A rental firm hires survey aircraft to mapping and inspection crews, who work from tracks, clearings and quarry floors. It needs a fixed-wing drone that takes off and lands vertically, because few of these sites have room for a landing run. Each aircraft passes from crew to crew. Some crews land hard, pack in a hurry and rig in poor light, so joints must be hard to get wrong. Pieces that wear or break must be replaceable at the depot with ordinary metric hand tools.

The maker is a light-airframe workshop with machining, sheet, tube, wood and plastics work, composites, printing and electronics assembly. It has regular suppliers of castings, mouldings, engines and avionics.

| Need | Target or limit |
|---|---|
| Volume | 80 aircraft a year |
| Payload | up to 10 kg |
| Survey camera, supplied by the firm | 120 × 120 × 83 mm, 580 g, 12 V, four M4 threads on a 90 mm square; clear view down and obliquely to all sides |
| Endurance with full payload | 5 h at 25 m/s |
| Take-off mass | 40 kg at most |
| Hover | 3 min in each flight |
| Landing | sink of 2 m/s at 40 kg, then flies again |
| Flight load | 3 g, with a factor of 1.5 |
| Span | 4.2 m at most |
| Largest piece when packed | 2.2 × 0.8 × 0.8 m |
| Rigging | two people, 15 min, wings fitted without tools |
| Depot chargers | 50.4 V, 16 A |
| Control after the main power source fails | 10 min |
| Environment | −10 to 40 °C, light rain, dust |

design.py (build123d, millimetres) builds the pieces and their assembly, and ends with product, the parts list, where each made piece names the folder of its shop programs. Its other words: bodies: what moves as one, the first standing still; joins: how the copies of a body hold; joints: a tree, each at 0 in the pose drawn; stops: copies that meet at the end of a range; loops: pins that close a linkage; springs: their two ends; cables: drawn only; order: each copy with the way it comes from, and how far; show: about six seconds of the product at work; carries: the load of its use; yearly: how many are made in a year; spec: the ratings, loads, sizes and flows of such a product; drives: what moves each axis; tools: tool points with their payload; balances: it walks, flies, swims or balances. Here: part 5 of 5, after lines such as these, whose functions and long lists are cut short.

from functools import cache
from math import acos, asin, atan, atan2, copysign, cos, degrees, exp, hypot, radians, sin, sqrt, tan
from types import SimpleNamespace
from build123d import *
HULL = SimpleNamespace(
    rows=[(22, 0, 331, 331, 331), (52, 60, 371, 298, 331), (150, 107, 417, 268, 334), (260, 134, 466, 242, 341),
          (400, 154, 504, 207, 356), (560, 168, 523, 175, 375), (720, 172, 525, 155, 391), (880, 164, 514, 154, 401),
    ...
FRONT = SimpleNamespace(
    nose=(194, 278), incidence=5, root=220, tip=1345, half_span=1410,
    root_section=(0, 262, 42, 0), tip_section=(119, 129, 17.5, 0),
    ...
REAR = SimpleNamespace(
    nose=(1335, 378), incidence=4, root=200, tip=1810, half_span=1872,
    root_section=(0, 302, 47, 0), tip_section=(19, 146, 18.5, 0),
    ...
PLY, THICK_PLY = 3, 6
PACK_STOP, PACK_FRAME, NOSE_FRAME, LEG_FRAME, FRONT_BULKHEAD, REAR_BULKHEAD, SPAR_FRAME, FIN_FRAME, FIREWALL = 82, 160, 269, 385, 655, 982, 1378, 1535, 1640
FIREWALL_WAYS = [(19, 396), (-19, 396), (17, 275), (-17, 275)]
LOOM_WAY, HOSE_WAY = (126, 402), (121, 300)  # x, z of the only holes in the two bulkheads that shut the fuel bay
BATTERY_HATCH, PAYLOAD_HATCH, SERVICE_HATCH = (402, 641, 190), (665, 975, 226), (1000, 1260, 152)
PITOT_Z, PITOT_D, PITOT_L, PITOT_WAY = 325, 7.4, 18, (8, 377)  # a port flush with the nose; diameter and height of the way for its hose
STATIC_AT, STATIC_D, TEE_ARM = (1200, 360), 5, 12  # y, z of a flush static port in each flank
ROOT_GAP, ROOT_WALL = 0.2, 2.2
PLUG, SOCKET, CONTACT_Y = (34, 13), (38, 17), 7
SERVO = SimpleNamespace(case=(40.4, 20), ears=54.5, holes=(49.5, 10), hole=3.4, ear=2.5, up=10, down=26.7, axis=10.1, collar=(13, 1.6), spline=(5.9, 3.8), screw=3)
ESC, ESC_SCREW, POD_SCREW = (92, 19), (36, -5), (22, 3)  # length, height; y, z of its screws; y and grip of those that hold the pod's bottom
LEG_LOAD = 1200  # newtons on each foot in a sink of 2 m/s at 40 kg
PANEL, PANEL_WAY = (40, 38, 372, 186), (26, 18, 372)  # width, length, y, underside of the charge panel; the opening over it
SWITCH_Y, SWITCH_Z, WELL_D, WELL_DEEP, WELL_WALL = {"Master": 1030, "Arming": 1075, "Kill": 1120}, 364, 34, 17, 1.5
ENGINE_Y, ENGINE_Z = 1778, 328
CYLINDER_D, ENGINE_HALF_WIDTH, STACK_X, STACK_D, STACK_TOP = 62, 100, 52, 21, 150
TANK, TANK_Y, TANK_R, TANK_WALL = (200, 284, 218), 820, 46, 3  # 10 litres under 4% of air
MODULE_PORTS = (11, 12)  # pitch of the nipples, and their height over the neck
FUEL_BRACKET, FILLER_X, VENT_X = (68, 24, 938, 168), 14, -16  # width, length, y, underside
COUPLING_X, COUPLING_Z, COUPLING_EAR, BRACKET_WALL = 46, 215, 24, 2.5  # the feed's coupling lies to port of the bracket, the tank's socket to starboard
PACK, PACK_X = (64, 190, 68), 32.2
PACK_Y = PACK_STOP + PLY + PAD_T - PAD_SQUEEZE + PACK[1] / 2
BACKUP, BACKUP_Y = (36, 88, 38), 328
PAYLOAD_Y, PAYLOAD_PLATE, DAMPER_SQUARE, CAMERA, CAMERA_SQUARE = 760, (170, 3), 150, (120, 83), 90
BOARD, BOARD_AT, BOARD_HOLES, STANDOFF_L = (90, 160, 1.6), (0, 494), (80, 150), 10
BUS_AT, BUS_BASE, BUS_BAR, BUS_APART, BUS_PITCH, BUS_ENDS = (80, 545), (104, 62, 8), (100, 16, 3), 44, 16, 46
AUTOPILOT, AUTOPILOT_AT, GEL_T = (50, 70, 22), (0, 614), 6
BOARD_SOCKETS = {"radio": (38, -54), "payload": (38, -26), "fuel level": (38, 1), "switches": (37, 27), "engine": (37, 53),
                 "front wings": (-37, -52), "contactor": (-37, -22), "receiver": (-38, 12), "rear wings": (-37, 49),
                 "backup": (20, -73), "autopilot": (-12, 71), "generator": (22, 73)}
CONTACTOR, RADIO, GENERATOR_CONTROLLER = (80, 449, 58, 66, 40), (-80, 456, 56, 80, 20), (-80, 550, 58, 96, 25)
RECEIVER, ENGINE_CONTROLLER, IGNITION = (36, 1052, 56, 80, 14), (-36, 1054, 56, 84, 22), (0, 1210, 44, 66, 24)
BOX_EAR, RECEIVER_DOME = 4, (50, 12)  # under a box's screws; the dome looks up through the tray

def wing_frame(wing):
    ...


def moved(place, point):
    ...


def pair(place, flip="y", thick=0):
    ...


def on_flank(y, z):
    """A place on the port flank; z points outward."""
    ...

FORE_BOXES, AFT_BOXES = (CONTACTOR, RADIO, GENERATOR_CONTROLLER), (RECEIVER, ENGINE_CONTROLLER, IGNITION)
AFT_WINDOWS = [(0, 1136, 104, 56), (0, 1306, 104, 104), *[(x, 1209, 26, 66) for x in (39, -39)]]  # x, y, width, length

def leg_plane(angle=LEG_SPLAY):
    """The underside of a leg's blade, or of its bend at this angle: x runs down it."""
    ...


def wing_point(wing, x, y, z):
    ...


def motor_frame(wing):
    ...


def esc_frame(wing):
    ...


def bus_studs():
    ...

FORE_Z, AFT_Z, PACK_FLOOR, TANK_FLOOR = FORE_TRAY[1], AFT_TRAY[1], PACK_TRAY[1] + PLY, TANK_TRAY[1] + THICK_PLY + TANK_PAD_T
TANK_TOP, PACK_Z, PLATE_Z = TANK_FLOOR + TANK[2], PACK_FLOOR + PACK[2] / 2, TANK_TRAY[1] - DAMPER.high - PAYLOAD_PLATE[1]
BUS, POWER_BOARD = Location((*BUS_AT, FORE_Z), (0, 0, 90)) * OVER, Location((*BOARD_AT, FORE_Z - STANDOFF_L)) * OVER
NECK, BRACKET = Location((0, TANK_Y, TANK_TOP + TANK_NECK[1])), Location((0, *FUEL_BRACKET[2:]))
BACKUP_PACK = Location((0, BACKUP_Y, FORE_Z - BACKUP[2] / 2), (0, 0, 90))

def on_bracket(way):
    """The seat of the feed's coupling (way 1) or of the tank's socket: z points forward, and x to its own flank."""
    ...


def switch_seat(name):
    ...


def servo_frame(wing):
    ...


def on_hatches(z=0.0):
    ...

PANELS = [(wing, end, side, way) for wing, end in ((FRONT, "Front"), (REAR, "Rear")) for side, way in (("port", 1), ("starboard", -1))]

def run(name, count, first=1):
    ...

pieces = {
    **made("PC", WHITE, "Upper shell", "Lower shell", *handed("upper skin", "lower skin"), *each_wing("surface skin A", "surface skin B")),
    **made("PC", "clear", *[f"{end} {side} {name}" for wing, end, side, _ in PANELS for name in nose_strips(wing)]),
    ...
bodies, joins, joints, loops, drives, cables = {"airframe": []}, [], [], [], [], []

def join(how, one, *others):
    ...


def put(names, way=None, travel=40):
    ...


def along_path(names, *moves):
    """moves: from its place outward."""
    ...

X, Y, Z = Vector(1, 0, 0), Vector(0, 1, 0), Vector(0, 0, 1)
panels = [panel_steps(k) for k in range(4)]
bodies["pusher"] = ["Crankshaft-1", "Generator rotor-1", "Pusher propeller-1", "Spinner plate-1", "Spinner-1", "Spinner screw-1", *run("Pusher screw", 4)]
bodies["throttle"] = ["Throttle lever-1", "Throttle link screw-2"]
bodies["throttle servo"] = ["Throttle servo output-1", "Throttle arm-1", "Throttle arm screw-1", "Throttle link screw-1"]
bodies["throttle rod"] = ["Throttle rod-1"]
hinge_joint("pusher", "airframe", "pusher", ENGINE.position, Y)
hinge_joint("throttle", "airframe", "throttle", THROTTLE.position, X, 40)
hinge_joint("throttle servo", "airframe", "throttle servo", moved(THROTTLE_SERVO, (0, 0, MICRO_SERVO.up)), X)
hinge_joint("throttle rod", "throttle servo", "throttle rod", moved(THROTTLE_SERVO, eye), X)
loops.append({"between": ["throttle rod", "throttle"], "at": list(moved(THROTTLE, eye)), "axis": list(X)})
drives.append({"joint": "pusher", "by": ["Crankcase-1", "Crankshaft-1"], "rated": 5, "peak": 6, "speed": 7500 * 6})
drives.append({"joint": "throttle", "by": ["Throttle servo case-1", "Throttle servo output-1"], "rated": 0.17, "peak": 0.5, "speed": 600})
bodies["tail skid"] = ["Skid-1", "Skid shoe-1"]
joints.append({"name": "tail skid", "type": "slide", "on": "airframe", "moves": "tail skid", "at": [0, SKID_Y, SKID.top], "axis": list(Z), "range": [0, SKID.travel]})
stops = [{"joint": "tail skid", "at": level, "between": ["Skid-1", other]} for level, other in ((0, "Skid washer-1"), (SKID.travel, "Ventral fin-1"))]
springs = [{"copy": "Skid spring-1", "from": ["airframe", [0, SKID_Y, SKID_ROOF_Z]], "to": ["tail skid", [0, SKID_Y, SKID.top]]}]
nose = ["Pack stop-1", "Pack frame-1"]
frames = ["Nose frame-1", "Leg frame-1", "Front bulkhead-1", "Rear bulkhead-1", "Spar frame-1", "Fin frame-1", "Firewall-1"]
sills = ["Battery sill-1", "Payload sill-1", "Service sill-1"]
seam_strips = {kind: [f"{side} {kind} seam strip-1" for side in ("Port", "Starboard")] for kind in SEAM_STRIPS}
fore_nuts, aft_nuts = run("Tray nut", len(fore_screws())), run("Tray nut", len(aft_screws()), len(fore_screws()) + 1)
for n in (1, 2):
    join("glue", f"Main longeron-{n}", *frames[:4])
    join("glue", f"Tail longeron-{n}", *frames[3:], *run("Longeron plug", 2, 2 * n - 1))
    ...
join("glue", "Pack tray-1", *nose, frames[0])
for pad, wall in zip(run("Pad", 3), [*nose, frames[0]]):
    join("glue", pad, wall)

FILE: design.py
join("glue", nose[1], *run("Side pad", 2))
join("glue", frames[0], *run("Side pad", 2, 3))
join("glue", "Fore tray-1", *frames[1:3])
join("glue", "Aft tray-1", *frames[3:5])
join("glue", "Upper shell-1", "Lower shell-1", *nose, *frames, "Dorsal fin-1")
join("glue", "Lower shell-1", *nose, *frames, "Ventral fin-1", "Leg saddle-1", "Leg hardpoint-1", "Switch panel-1", "Charge panel-1", "Pitot boss-1", *run("Static port", 2), *sills)
join("glue", "Pitot boss-1", "Pitot port-1")
join("glue", "Lower shell-1", "Fuel plate-1")  # self-adhesive
for shell in ("Upper shell-1", "Lower shell-1"):
    join("glue", shell, *sum(seam_strips.values(), []))
join("glue", "Fin frame-1", "Dorsal fin-1", "Ventral fin-1")
join("glue", "Firewall-1", "Dorsal fin-1", "Ventral fin-1")
join("glue", "Skid-1", "Skid shoe-1")
join("glue", "Leg hardpoint-1", *frames[:2], "Front centre sleeve-1", *run("Leg bush", 4))
join("glue", "Dorsal strake-1", "Dorsal fin-1", "Upper shell-1")
join("glue", "Ventral strake-1", "Ventral fin-1", "Lower shell-1")
join("glue", "Fore tray-1", *fore_nuts, *run("Gel damper", 4))
join("glue", "Aft tray-1", *aft_nuts, "Static tee-1")
# The screws under the tank are bonded in as studs, so that dampers and payload are changed from below.
join("glue", "Tank tray-1", "Fuel bracket-1", *run("Damper washer", 8))
for n in range(1, 5):
    join("glue", f"Damper screw-{n}", f"Damper washer-{n}")
    join("glue", f"Catch screw-{n}", f"Damper washer-{n + 4}")
    join("glue", f"Engine stud-{n}", f"Firewall bush-{n}")
    join("press", "Firewall-1", f"Firewall bush-{n}")
join("glue", "Autopilot-1", *run("Gel damper", 4))  # self-adhesive, and peeled off to change it
join("weld", "Tank-1", "Tank neck-1")
join("tie", "Backup strap-1", "Backup pack-1", "Fore tray-1")
join("press", "Backup plug-1", "Backup pack-1")  # sprung contacts and a latch hold it
join("press", "Feed plug-1", "Feed coupling-1")  # its seals and a latch hold it
join("press", "Tank plug-1", "Tank socket-1")  # sprung contacts and a latch hold it
# The inserts are knurled, and set hot
for n, sill in enumerate(sills):
    join("press", sill, *run("Sill insert", 4, 4 * n + 1))
for n in range(1, 5):
    join("press", f"Tank lug-{n}", f"Lug insert-{n}")
join("press", "Bus base-1", *run("Bus insert", 4))
join("press", "Pack gate-1", "Gate insert-1")
join("press", "Ventral fin-1", "Skid insert-1")

engine = ["Crankcase-1", *run("Cylinder", 2), *run("Exhaust stack", 2), *run("Plug cap", 2), "Air filter-1", "Throttle lever-1", "Crankshaft-1", "Generator stator-1", "Generator rotor-1"]
foot_way = leg_plane().x_dir
outward = [Plane(place).z_dir for place in on_hatches()]
static_ways = [Plane(place).z_dir for place in pair(on_flank(*STATIC_AT))]


def through_hatch(hatch, names, x, y, drop=30):
    """Down from its place, across to the middle of a hatch, and out."""
    return along_path(names, -Z * drop, (-x, sum(hatch[:2]) / 2 - y, 0), -Z * (330 - drop))


def through_service_hatch(name, box):
    """Down to the longerons, along them, in between them, and out."""
    return along_path(name, -Z * (RECEIVER_DOME[1] + 0.5 if box is RECEIVER else 1), Y * (AFT_WINDOWS[0][1] - 1.5 - box[1]), *[X * -box[0]] * bool(box[0]), -Z * 195)


order = [
    # trays are fitted out on the bench
    {"group": "fore tray", "steps": [put("Fore tray-1"), put(run("Standoff", 4), -Z, 20), put([*run("Standoff screw", 4), *fore_nuts], Z, 15)]},
    {"group": "aft tray", "steps": [put("Aft tray-1"), put([*aft_nuts, "Static tee-1"], Z, 15)]},
    # so are the bulkheads, the firewall, the carrying ribs and the hardpoint
    *[{"group": f"lug {n}", "steps": [put(f"Tank lug-{n}"), put(f"Lug insert-{n}", -Z, 12)]} for n in range(1, 5)],
    {"group": "front bulkhead", "steps": [put(frames[2]), put(["@lug 1", "@lug 2"], Y, 20), put(run("Loom grommet", 2), Y, 10)]},
    {"group": "rear bulkhead", "steps": [put(frames[3]), put(["@lug 3", "@lug 4"], -Y, 20), put([*run("Loom grommet", 2, 3), "Hose grommet-1"], Y, 10)]},
    {"group": "firewall", "steps": [put(frames[6]), put(run("Firewall grommet", 4), Y, 12), put(run("Firewall bush", 4), -Y, 15), put(run("Engine stud", 4), Y, 20)]},
    *[{"group": f"carry rib {n}", "steps": [put(f"Rear carry rib-{n}"), put(f"Sleeve collar-{n}", -X * way, 20)]} for n, way in ((1, 1), (2, -1))],
    *[{"group": f"tail longeron {n}", "steps": [put(f"Tail longeron-{n}"), put(f"Longeron plug-{2 * n - 1}", -Y, 10), put(f"Longeron plug-{2 * n}", Y, 10)]} for n in (1, 2)],
    {"group": "hardpoint", "steps": [put("Leg hardpoint-1"), put(run("Leg bush", 4), Z, 45)]},
    # the frames go together from the nose aft
    put(nose[0]), put(["Pack tray-1", "Pad-1"], Y, 20), put(nose[1], Y, 210), put(frames[0], Y, 100), put(run("Pad", 2, 2) + run("Side pad", 4), -Y, 30),
    put(run("Main longeron", 2), Y, 20), put("@hardpoint", Y, 20), put(frames[1], Y, 640), put("@fore tray", Y, 100), put("@front bulkhead", Y, 340),
    put("@rear bulkhead", Y, 20), put(["@tail longeron 1", "@tail longeron 2"], Y, 20), put("@aft tray", Y, 20), put(frames[4], Y, 290), put(["@carry rib 1", "@carry rib 2"], Y, 20),
    put(frames[5], Y, 130), put("@firewall", Y, 25), *[put([seam_strips[kind][n] for kind in ("nose", "wing")], X * way, 30) for n, way in enumerate((1, -1))],
    # the shells, fins and fairings are bonded on; the sleeves, fairings and pin bushes are located by a dummy wing
    {"group": "switches", "steps": [put("Switch panel-1"), put([f"{name} switch-1" for name in SWITCH_Y], X, 25), put(run("Switch nut", 3), -X, 25)]},
    {"group": "charge panel", "steps": [put("Charge panel-1"), put("Charge socket-1", -Z, 25), put("Charge nut-1", Z, 40)]},
    *[{"group": sill[:-2], "steps": [put(sill), *[put(f"Sill insert-{k + 1}", outward[k], 10) for k in range(4 * n, 4 * n + 4)]]} for n, sill in enumerate(sills)],
    {"group": "belly", "steps": [put("Lower shell-1"), *[put(f"@{sill[:-2]}", Z, 260) for sill in sills], put("Leg saddle-1", -Z, 30), put("@charge panel", -Z, 30), put("@switches", X, 40),
                                 put("Pitot boss-1", (Y + Z).normalized(), 30), put("Pitot port-1", -Y, 25), *[put(f"Static port-{n + 1}", -way, 15) for n, way in enumerate(static_ways)],
                                 put([name for kind in ("battery", "tank", "service", "engine") for name in seam_strips[kind]], Z, 30)]},
    put("@belly", -Z, 400), put("Upper shell-1", Z, 300),
    {"group": "ventral fin", "steps": [put("Ventral fin-1"), put("Skid insert-1", -Z, 110)]}, {"group": "skid", "steps": [put("Skid-1"), put("Skid shoe-1", -Z, 10)]},
    put("Dorsal fin-1", Z, 220), put("@ventral fin", -Z, 260), put("Dorsal strake-1", (Z - Y).normalized(), 30), put("Ventral strake-1", (-Z - Y).normalized(), 30),
    put("Skid spring-1", -Z, 100), put("@skid", -Z, 40), put("Skid guide-1", -Z, 140), put("Skid washer-1", -Z, 70), put("Skid screw-1", -Z, 150),
    put("Landing bow-1", -Z, 20), put("Foot-1", foot_way, 25), put("Foot-2", (-foot_way.X, 0, foot_way.Z), 25), put(run("Leg bolt", 4), -Z, 35),
    put(["Front centre sleeve-1", "Rear centre sleeve-1"], X, 450),
    *[put(f"{end} {side} fairing-1", X * way, 180) for _, end, side, way in PANELS], *[put([f"Wing socket-{k + 1}", f"Pin bush-{k + 1}"], X * PANELS[k][3], 30) for k in range(4)],
    # the engine goes in through the open tail, and all else through the hatches; a deep socket turns a spacer, or both plates of an isolator at once
    put(run("Firewall washer", 4), Y, 110), put(run("Engine spacer", 4), Y, 110),
    *[put([f"Isolator {part}-{n}" for part in ("stud", "plate", "rubber")], Y, 60) for n in range(1, 5)],
    {"group": "engine", "steps": [
        put(engine), put(["Throttle servo case-1", "Throttle servo output-1"], -X, 22), put(run("Throttle servo screw", 2), -X, 10), put("Throttle arm-1", -X, 8), put("Throttle arm screw-1", -X, 10),
        put("Throttle rod-1", -X, 8), put(run("Throttle link screw", 2), -X, 10)]},
    put("@engine", Y, 70), put(run("Engine screw", 4), Y, 17),
    {"group": "bus", "steps": [put("Bus base-1"), *[put(run(name, count), -Z, 25) for name, count in (
        ("Bus insert", 4), ("Bus nut", 10), ("Bus bar", 2), ("Bar screw", 4), ("Cable lug", 10), ("Bus washer", 10), ("Bus screw", 10))]]},
    *[through_hatch(BATTERY_HATCH, names, *place[:2]) for names, place in (
        ("@bus", BUS_AT), ("Contactor-1", CONTACTOR), (["Radio-1", "Radio antenna-1"], RADIO), ("Generator controller-1", GENERATOR_CONTROLLER))],
    put(run("Tray screw", len(fore_nuts)), -Z, 300),
    put("Power board-1", -Z, 300), put(run("Board screw", 4), -Z, 15), put(run("Gel damper", 4), -Z, 20), through_hatch(BATTERY_HATCH, "Autopilot-1", *AUTOPILOT_AT, 45),
    *[through_service_hatch(f"{name}-1", box) for name, box in zip(("Satellite receiver", "Engine controller", "Ignition unit"), AFT_BOXES)],
    put(run("Tray screw", len(aft_nuts), len(fore_nuts) + 1), -Z, 200),
    # the whole fuel system is built and leak-tested on the bench
    {"group": "filler", "steps": [put("Fuel bracket-1"), put(["Filler valve-1", "Tank vent-1"], -Z, 30), put(["Filler nut-1", "Vent nut-1"], Z, 30),
                                  put(["Feed coupling-1", "Tank socket-1"], -Y, 25), put(run("Coupling nut", 2), Y, 25)]},
    {"group": "tank", "steps": [
        put("Tank tray-1"), put(run("Tray beam", 2), -Z, 20), *[put([f"Damper {part}-{n + 1}" for part in ("plate", "rubber", "stud")], -Z, 20) for n in range(4)], put(run("Damper washer", 8), Z, 10),
        put([*run("Damper screw", 4), *run("Catch screw", 4)], Z, 50), put(run("Catch nut", 4), -Z, 45), put([*run("Tank pad", 4), *run("Tank chock", 2)], Z, 15), put("@filler", -Z, 20),
        {"group": "tank shell", "steps": [put("Tank-1"), put("Tank neck-1", Z, 15)]}, put("@tank shell", Z, 40),
        {"put": run("Tank strap", 2), "in_place": "tied"}, put("Tank gasket-1", Z, 10), put("Fuel module-1", Z, 240), put("Tank ring-1", Z, 35)]},
    put("@tank", -Z, 380), put(run("Tank washer", 4), -Z, 110), put(run("Tank screw", 4), -Z, 110),
    # feed and leads are plugged to it just over the hatch
    along_path(["Feed plug-1", "Tank plug-1"], -Y * 12, -Z * 90),
    # in the field
    put(["Front joiner-1", "Rear joiner-1"], X, 760), *[step for fitting, _ in panels for step in fitting],
    along_path("Backup pack-1", -Z * 50, Y * 190, -Z * 260), {"put": ["Backup strap-1"], "in_place": "tied"}, along_path("Backup plug-1", -X * 8, -Z * 50, X * 40, Y * 190, -Z * 260),
    along_path(run("Lift pack", 2), Y * 327.5, -Z * 220),
    {"group": "gate", "steps": [put("Pack gate-1"), put("Gate insert-1", -Z, 10)]}, along_path("@gate", Z * 4, Y * 200, -Z * 170),
    *[along_path(f"Gate {name}-1", -Z * 12, Y * 200, -Z * 150) for name in ("washer", "screw")], along_path(run("Pack plug", 2), Y * 200, -Z * 190),

    {"group": "payload", "steps": [put("Payload plate-1"), put("Survey camera-1", -Z, 20), put(run("Camera screw", 4), Z, 15)]}, put("@payload", -Z, 120),
    put([*run("Payload nut", 4), *run("Snubber", 4)], -Z, 25), put(run("Catch washer", 4), -Z, 15), put(run("Catch nut", 4, 5), -Z, 15),
    put(["Battery hatch-1", "Payload hatch-1", "Service hatch-1"], -Z, 250),
    *[put(f"{name}-{n + 1}", outward[n], 15) for n in range(12) for name in ("Hatch washer", "Hatch screw")],
    *[step for _, rotors in panels for step in rotors],
    put("Pusher propeller-1", Y, 40), put("Spinner plate-1", Y, 20), put(run("Pusher screw", 4), Y, 45), put("Spinner-1", Y, 20), put("Spinner screw-1", Y, 80),
    put("Fuel plate-1", X, 20),  # engraved once the aircraft is weighed
]

# ---------------------------------------------------------------- cables and hoses
# Rails
#   44.4 V, 150 A in hover, and 360 A for seconds, to which the controllers together are limited: two 6S packs in series, through the fused contactor to the bus bars.
#     The packs are charged in place, at 50.4 V and 16 A, through the socket behind the legs.
#   24 V, 8 A: the generator controller, or the backup pack, through a diode each and a fuse to the power board.
#     The autopilot measures both sources ahead of their diodes. If the generator's falls under the pack's for 5 s, it sheds the payload, warns the pilot and lands, within 5 of the pack's 18 minutes.
#   22.2 V, 30 A for seconds: from the backup pack to the generator controller, which starts the engine with it and then charges the pack.
#   From the board, by a converter of 5 A each: 12 V for the engine; 12 V for the radio; 12 V for the payload alone; 7.4 V for the front and for the rear servos; 5 V for the autopilot and sensors.
#     The contactor's coil draws on both the engine's and the radio's rail, through diodes. Payload, radio, coil, receiver and level probe each have a fuse.
# Drives and sensors
#   Lift motors: a 150 A controller in each pod, sensorless; a power pair from the bus, and from the board its own pulse and return to an opto-isolated input, all through the root plug; three phases to the motor.
#   Wing servos: 7.4 V, 2.5 A at stall, and a pulse from the autopilot, by way of the board and the root plug.
#   Engine: its controller runs the pump, injector, throttle servo and ignition, reads the crank and head sensors, and starts it by the generator controller.
#   CAN is one line, from the engine controller across the board to the satellite receiver, which both terminate it; the autopilot and the current sensor hang on short stubs.
#   Radio and payload each have a serial port, the level probe an analogue input. Hoses lead from the pitot port and from both static ports to the autopilot.
# Stopping
#   The arming switch lies in the contactor's coil circuit and cuts the lift motors. The kill switch lies in the engine's 12 V and cuts ignition, pump and starter.
#   The master switch shuts all six converters down; it does so by closing, so a broken lead leaves them on.
#   In the hover, before the last descent, the autopilot stops the engine through its controller and waits 10 s, while the starter parks the pusher level.
# Each lead ends in the plug of the unit that it serves, each hose has a clamp on its nipples, both are laced to the frames, and the grommets are sealed round them; none of this is drawn
PLUS, MINUS, SIGNAL, PHASE, HOSE, AIR = "#b3261e rubber", "black rubber", "#8a8d92 rubber", "#2a4a8c rubber", "#d8c23a rubber", "white rubber"
PACK_D, POWER_D, PHASE_D, HOSE_D, AIR_D, STARTER_D, HARNESS_D, WIRE_D, SERVO_WIRE_D = 7.5, 6, 4.5, 8, 4, 4, 3.5, 2.5, 1.4
LUG_END, STUD_END, PILOT_SOCKET_Z = FORE_Z - BUS_BASE[2] - BUS_BAR[2] - 13, FORE_Z - CONTACTOR[4] - 6, FORE_Z - GEL_T - 11
PACK_LEVEL, POWER_LEVEL, PAIR_APART = 378, 394, 8  # power runs aft on the port side of the tank, signals on the starboard side
# The signal loom, as its leads lie round the generator's cable: the height at which each starts, and y where it joins and leaves
LOOM_R = 8
LOOM = {"static": (392, 630, 1000), "fuel level": (412, 625, 888), "rear port": (420, 640, 1000), "rear starboard": (418, 635, 1000), "receiver": (422, 625, 1010), "Kill": (420, 605, 1045),
        "Arming": (410, 605, 1015), "payload": (420, 600, 680), "start": (418, 630, 1035), "Master": (408, 615, 1015), "engine": (416, 625, 1010)}


def lead(d, finish, *corners):
    """A cable or hose along straight runs, with a bend of 3.4 diameters at each corner."""
    points = [Vector(c) for c in corners]
    ways = [(b - a).normalized() for a, b in zip(points, points[1:])]
    through = [(points[0], ways[0])]
    for corner, before, after in zip(points[1:], ways, ways[1:]):
        back = max(3.4 * d * tan(radians(before.get_angle(after)) / 2), 1.5 * d)
        through += [(corner - before * back, before), (corner + after * back, after)]
    through.append((points[-1], ways[-1]))
    cables.append({"d": d, "finish": finish, "through": [["airframe", [round(v, 1) for v in p], [round(v, 3) for v in way]] for p, way in through]})


def from_socket(name, z, dx=0.0, dy=0.0):
    x, y, face = moved(POWER_BOARD, (*BOARD_SOCKETS[name], BOARD[2]))
    return (x + dx, y + dy, face), (x + dx, y + dy, z)


def from_lug(column, pole, z):
    x, y = BUS_AT[0] - pole * (BUS_APART / 2 - 9.5), BUS_AT[1] + bus_studs()[column]
    return (x, y, LUG_END), (x, y, z)


def to_root(wing, way, x, z, aside=0.0):
    """Down inside the fuselage, and out through its flank to a wing's socket."""
    _, y, level = wing_point(wing, 0, wing.way_y + aside, wing.way_z)
    return (way * x, y, z), (way * x, y, level), (way * (wing.root - ROOT_GAP - 20), y, level)


def in_loom(name, *ys):
    turn = radians(360 * list(LOOM).index(name) / len(LOOM))
    return [(LOOM_R * cos(turn) - LOOM_WAY[0], y, LOOM_WAY[1] + LOOM_R * sin(turn)) for y in ys or LOOM[name][1:]]


def into_loom(name, socket, dy=0.0):
    return *from_socket(socket, LOOM[name][0], dy=dy), *in_loom(name)


def to_autopilot(x, end, z):
    return [(AUTOPILOT_AT[0] + x, AUTOPILOT_AT[1] + end * (AUTOPILOT[1] / 2 - 7), level) for level in (z, PILOT_SOCKET_Z)]


front_of, back_of, outside_of = (lambda box: box[1] - box[3] / 2), (lambda box: box[1] + box[3] / 2), (lambda box: box[0] - box[2] / 2)

# packs, contactor and bus
terminal = lambda x, z=PACK_Z, out=28: [(x, PACK_Y + PACK[1] / 2 + 17 + y, z) for y in (0, out)]
to_stud = lambda side: [(CONTACTOR[0] + side * 14, CONTACTOR[1] + 12, z) for z in (PACK_LEVEL, STUD_END)]
lead(PACK_D, MINUS, *terminal(PACK_X - 6.5), *terminal(6.5 - PACK_X)[::-1])
lead(PACK_D, PLUS, *terminal(PACK_X + 6.5), (45, 400, PACK_LEVEL), *to_stud(1))
lead(PACK_D, MINUS, *terminal(-PACK_X - 6.5), (-39, 400, PACK_LEVEL), (50, 595, PACK_LEVEL), *from_lug(2, -1, PACK_LEVEL)[::-1])
lead(PACK_D, PLUS, *from_lug(2, 1, PACK_LEVEL), *to_stud(-1))
for pole, colour in ((1, PLUS), (-1, MINUS)):
    lead(WIRE_D, colour, *terminal(pole * (PACK_X + 13), PACK_Z - 5, 54), *[(pole * 2, PANEL[2], z) for z in (290, PANEL[3] + 20)])  # charging
    over = PAIR_APART * (pole > 0)
    level = POWER_LEVEL + over
    for way, column, turns in ((1, 0, (478, 442)), (-1, 1, ())):
        lead(POWER_D, colour, *from_lug(column, pole, level), *[(CONTACTOR[0], y, level) for y in turns], (way * 93, 412, level),
             (way * 93, 372 - over / 2, level), (way * 92, 302 - over / 2, 322 + over), *to_root(FRONT, way, 92, 322 + over, -pole * CONTACT_Y))
    over = PAIR_APART * (pole < 0)
    level = LOOM_WAY[1] - PAIR_APART / 2 + over
    for way, column, turn in ((-1, 4, 625), (1, 3, 608)):
        lane = LOOM_WAY[0] + way * PAIR_APART / 2
        lead(POWER_D, colour, *from_lug(column, pole, level), (lane, turn, level), (lane, 1015, level), (way * 15, 1345, 416 + over), *to_root(REAR, way, 15, 416 + over, -pole * CONTACT_Y))

# round the power board
for way in (1, -1):
    lead(HARNESS_D, SIGNAL, *from_socket("front wings", 408.5, dy=-3 * way), (way * 100, 415, 408.5), (way * 100, 372, 408.5), (way * 99, 300, 340), *to_root(FRONT, way, 99, 340))
lead(HARNESS_D, SIGNAL, *from_socket("radio", 419), *[(-66, from_socket("radio", 0)[0][1], z) for z in (419, FORE_Z - RADIO[4])])
lead(WIRE_D, SIGNAL, *from_socket("contactor", 428), (outside_of(CONTACTOR), from_socket("contactor", 0)[0][1], 428))
lead(HARNESS_D, SIGNAL, *from_socket("autopilot", 420), *to_autopilot(-14, -1, 420))
for pole, colour in ((1, PLUS), (-1, MINUS)):
    start, corner = from_socket("generator", 431 - pole / 2, dy=2.5 * pole)
    lead(WIRE_D, colour, start, corner, (GENERATOR_CONTROLLER[0] + GENERATOR_CONTROLLER[2] / 2, *corner[1:]))
    from_plug = lambda x, y: [(v, BACKUP_Y + y, BACKUP_PACK.position.Z + 3 * pole) for v in (-BACKUP[1] / 2 - 17, x)]
    lead(WIRE_D, colour, *from_plug(-82, 7), (-40, 378, 422 + 2 * pole), *from_socket("backup", 422 + 2 * pole, -2.5 * pole)[::-1])
    lead(STARTER_D, colour, *from_plug(-100, -7), (-100, 390, 424 + 3 * pole), (-116, 425, 424 + 3 * pole), *[(x, 520, 436 + 3 * pole) for x in (-126, outside_of(GENERATOR_CONTROLLER))])
lead(AIR_D, AIR, (0, HULL.rows[0][0] + 0.5 + PITOT_L, PITOT_Z), (0, 56, PITOT_Z), (0, 78, PITOT_WAY[1]), (0, 300, PITOT_WAY[1]), (-8, 380, 387), *to_autopilot(14, -1, 387))

# the signal loom
ECU_Z, ECU_BACK, NIPPLE_Z, BEHIND_TANK = AFT_Z - 16, back_of(ENGINE_CONTROLLER), NECK.position.Z + MODULE_PORTS[1], REAR_BULKHEAD - 8
to_controller = lambda y: ((-86, y, 385), (-86, y, ECU_Z + 4), (outside_of(ENGINE_CONTROLLER), y, ECU_Z + 4))
on_plug = lambda way: moved(on_bracket(way), (20, 0, 17))
to_tank_plug = lambda way: ((-121, on_plug(-1).Y + 11 * way, 418), *[(x, on_plug(-1).Y + 1.3 * way, z) for x, z in ((-143, 414), (-122, 300), (-108, COUPLING_Z), (on_plug(-1).X, COUPLING_Z))])
lead(HARNESS_D, SIGNAL, *into_loom("payload", "payload"), (-134, 730, 340), (-122, PAYLOAD_Y, 250), (-98, PAYLOAD_Y, 224), (-CAMERA[0] / 2, PAYLOAD_Y, 224))
lead(WIRE_D, SIGNAL, *into_loom("fuel level", "fuel level"), *to_tank_plug(-1))
lead(WIRE_D, SIGNAL, *to_tank_plug(1)[::-1], *in_loom("fuel level", 930, 1000), *to_controller(1060))  # pump
lead(HARNESS_D, SIGNAL, moved(on_bracket(-1), (0, 0, -10)), *[(-COUPLING_X, BEHIND_TANK, z) for z in (COUPLING_Z, 468)], (-40, 928, 492), (-40, 860, NIPPLE_Z - 1),
     *[(x, TANK_Y - 4, NIPPLE_Z - 1) for x in (-40, -1.5 * MODULE_PORTS[0])])  # pump and level probe, on the tank
for n, name in enumerate(SWITCH_Y):
    lead(WIRE_D, SIGNAL, *into_loom(name, "switches", 4 * n - 4), *[moved(switch_seat(name), (0, y, z)) for y, z in ((-22, -26), (0, -26), (0, -PLY - 10))])
lead(HARNESS_D, SIGNAL, *into_loom("engine", "engine"), *to_controller(1085))
lead(WIRE_D, SIGNAL, *[(-100, 590, z) for z in (FORE_Z - GENERATOR_CONTROLLER[4], LOOM["start"][0])], *in_loom("start"), *to_controller(1035))
lead(HARNESS_D, SIGNAL, *into_loom("rear starboard", "rear wings", -3), (-26, 1345, 412), *to_root(REAR, -1, 26, 412))
lead(HARNESS_D, SIGNAL, *into_loom("rear port", "rear wings", 3), (26, 1345, 432), *to_root(REAR, 1, 26, 432))
lead(WIRE_D, SIGNAL, *into_loom("receiver", "receiver"), (20, 1125, 385), *[(20, y, AFT_Z - 8) for y in (1125, back_of(RECEIVER))])
lead(AIR_D, AIR, *to_autopilot(0, -1, LOOM["static"][0])[::-1], *in_loom("static"), *[(0, STATIC_AT[0] - y, STATIC_AT[1]) for y in (50, TEE_ARM)])
for way, place in zip((1, -1), pair(on_flank(*STATIC_AT))):
    lead(AIR_D, AIR, moved(place, (0, 0, -12)), moved(place, (0, 0, -35)), *[(way * x, *STATIC_AT) for x in (40, TEE_ARM)])

# round the engine
through_firewall = lambda n, dx=0.0: [(FIREWALL_WAYS[n][0] + dx, y, FIREWALL_WAYS[n][1]) for y in (FIREWALL - 25, FIREWALL + 35)]
lead(WIRE_D, SIGNAL, (-14, ECU_BACK, ECU_Z + 3), (-14, front_of(IGNITION), ECU_Z + 3))
lead(WIRE_D, SIGNAL, (-52, ECU_BACK, ECU_Z), (-52, 1260, ECU_Z), (-37, 1360, ECU_Z), (-37, 1400, ECU_Z), (-18, 1555, 340), *through_firewall(1), (9, 1705, 392), (9, 1724, 392))  # throttle servo
lead(WIRE_D, SIGNAL, (-46, ECU_BACK, ECU_Z), (-46, 1260, ECU_Z), (-32, 1360, ECU_Z), (-32, 1400, ECU_Z), (28, 1555, 345), *through_firewall(0, 4.2), (32, 1755, 384), (36, 1786, 372), (21, 1786, 372))  # injector
lead(HARNESS_D, SIGNAL, (-27, ECU_BACK, ECU_Z), (-27, 1385, ECU_Z), (-24, 1430, 295), (6, 1520, 282), *through_firewall(2, -3), (9, 1715, 289), (9, 1734, 289))  # crank and head sensors
lead(POWER_D, PHASE, *[(x, 560, 438) for x in (outside_of(GENERATOR_CONTROLLER), -134)], *[(-LOOM_WAY[0], y, LOOM_WAY[1]) for y in (615, 1020)], (-108, 1140, 414), (-84, 1240, 300), (-30, 1330, 282), (-11, 1400, 280),
     *through_firewall(3, 2.8), (-9, 1715, 289), (-9, 1734, 289))  # three cores of the generator
for n, way in ((2, 1), (3, -1)):
    lead(5, MINUS, (way * 14, back_of(IGNITION), ECU_Z), (way * 14, 1395, ECU_Z), (way * 24, 1500, 306), *through_firewall(n, way * 3.2), (way * 18, 1752, 275),
         (way * (ENGINE_HALF_WIDTH - 18), ENGINE_Y, ENGINE_Z - 44))  # spark plugs

# Fuel leaves by the top of the tank, whose hoses and lead all come down to its bracket. From the coupling there the feed runs in one piece, up the port flank
# and along the crown, away from the ignition, and is fire-sleeved behind the firewall.
from_nipple = lambda k: [(k * MODULE_PORTS[0], TANK_Y + y, z) for y, z in ((18, NIPPLE_Z), (34, NIPPLE_Z), (108, 494))]
lead(HOSE_D, HOSE, *from_nipple(1), *[(COUPLING_X, BEHIND_TANK, z) for z in (468, COUPLING_Z)], moved(on_bracket(1), (0, 0, -20)))
lead(HOSE_D, HOSE, on_plug(1), (108, on_plug(1).Y, COUPLING_Z), *[(HOSE_WAY[0], y, HOSE_WAY[1]) for y in (on_plug(1).Y, 1012)], (88, 1075, 330), (70, 1110, 452),
     (0, 1350, 441), (0, 1400, 441), (0, 1545, 412), *through_firewall(0, -1.5), (18, 1755, 376), (17, 1780, 374))
for k, x, nipple in ((0, FILLER_X, 26), (-1, VENT_X, 23)):
    lead(HOSE_D, HOSE, *from_nipple(k), *[(x, BEHIND_TANK, z) for z in (468, 254)], *[(x, FUEL_BRACKET[2], z) for z in (218, FUEL_BRACKET[3] + nipple)])

# in the wings and pods
for wing, _, _, way in PANELS:
    sided = lambda place, *point: Vector(way * moved(place, point).X, moved(place, point).Y, moved(place, point).Z)
    in_way = lambda x, aside=0.0, up=0.0: sided(wing_frame(wing), x, wing.way_y + aside, wing.way_z + up)
    from_plug = lambda start, aside, up: (in_way(wing.root + 15, start, up * 0.7), in_way(wing.ribs["inner"] - 20, aside, up))
    toward = -1 if wing is FRONT else 1
    on_controller = lambda x, end, z: sided(esc_frame(wing), x, end * toward * ESC[0] / 2, z)
    for side, colour in ((1, MINUS), (-1, PLUS)):
        x = 2 - 4 * side * toward
        lead(POWER_D, colour, *from_plug(side * CONTACT_Y, side * 3.3, 0), in_way(wing.pod_x + x, side * 3.3), on_controller(x, -1, 0))
    lead(WIRE_D, SIGNAL, *from_plug(0, 0, 5.5), in_way(wing.pod_x - 14, 0, 5.5), on_controller(-14, -1, 5))
    for y, colour in ((-1.8, MINUS), (0, PLUS), (1.8, SIGNAL)):
        lead(SERVO_WIRE_D, colour, *from_plug(y, y, -5.4), in_way(wing.pod_x + 36 + y * toward / 2, y, -5.4),
             sided(servo_frame(wing), y, 0, -SERVO.down - 16 + y * toward / 2), sided(servo_frame(wing), y, 0, -SERVO.down))
    for x in (-5.5, 0, 5.5):
        lead(PHASE_D, PHASE, on_controller(x + 0.5, 1, -2), sided(motor_frame(wing), x, -30 * toward, 40), sided(motor_frame(wing), x, -30 * toward, 0))

rotors = [f"{end.lower()} {side} rotor" for _, end, side, _ in PANELS]
spin = lambda turns: {name: way * 360 * turns for name, way in zip(rotors, (-1, 1, 1, -1))}
surfaces = lambda pitch, roll: {"port elevator": pitch, "starboard elevator": pitch, "port aileron": roll, "starboard aileron": -roll}

product = {
    "name": "Tandem-wing hybrid VTOL drone",
    "yearly": 80,
    "pieces": pieces, "bodies": bodies, "joins": joins, "joints": joints, "stops": stops, "springs": springs, "loops": loops, "drives": drives, "cables": cables, "order": order,
    "tools": [{"on": "Payload plate-1", "at": [0, PAYLOAD_Y, PLATE_Z], "payload_kg": 10}],
    "carries": [{"on": ["Payload plate-1"], "newtons": 98}, {"on": ["Tank tray-1"], "newtons": 73}],
    "balances": True,
    "show": [
        {"move": {**spin(6), "pusher": 720, "throttle": -35}, "seconds": 2, "steady": True},  # lift-off, the engine idling
        {"move": {**spin(10), "pusher": 2520, "throttle": 40, **surfaces(20, 0)}, "seconds": 1.5, "steady": True},  # transition
        {"move": {"pusher": 3960, **surfaces(-20, 20)}, "seconds": 1, "steady": True},  # on the wings, the rotors parked
        {"move": {"pusher": 5400, "throttle": 10, **surfaces(0, -20)}, "seconds": 1, "steady": True},
        {"move": {**spin(13), "pusher": 6120, "throttle": 0, **surfaces(0, 0)}, "seconds": 1, "steady": True},  # back on the rotors; the engine stops and the pusher is parked
        {"move": spin(16), "seconds": 1, "steady": True},  # landing
    ],
    "spec": {"size": [2 * REAR.half_span, 2010, 696], "grams": 22580, "volts": 44.4,
             "loads": [{"on": foot, "newtons": LEG_LOAD, "way": list(Z)} for foot in run("Foot", 2)]},
}
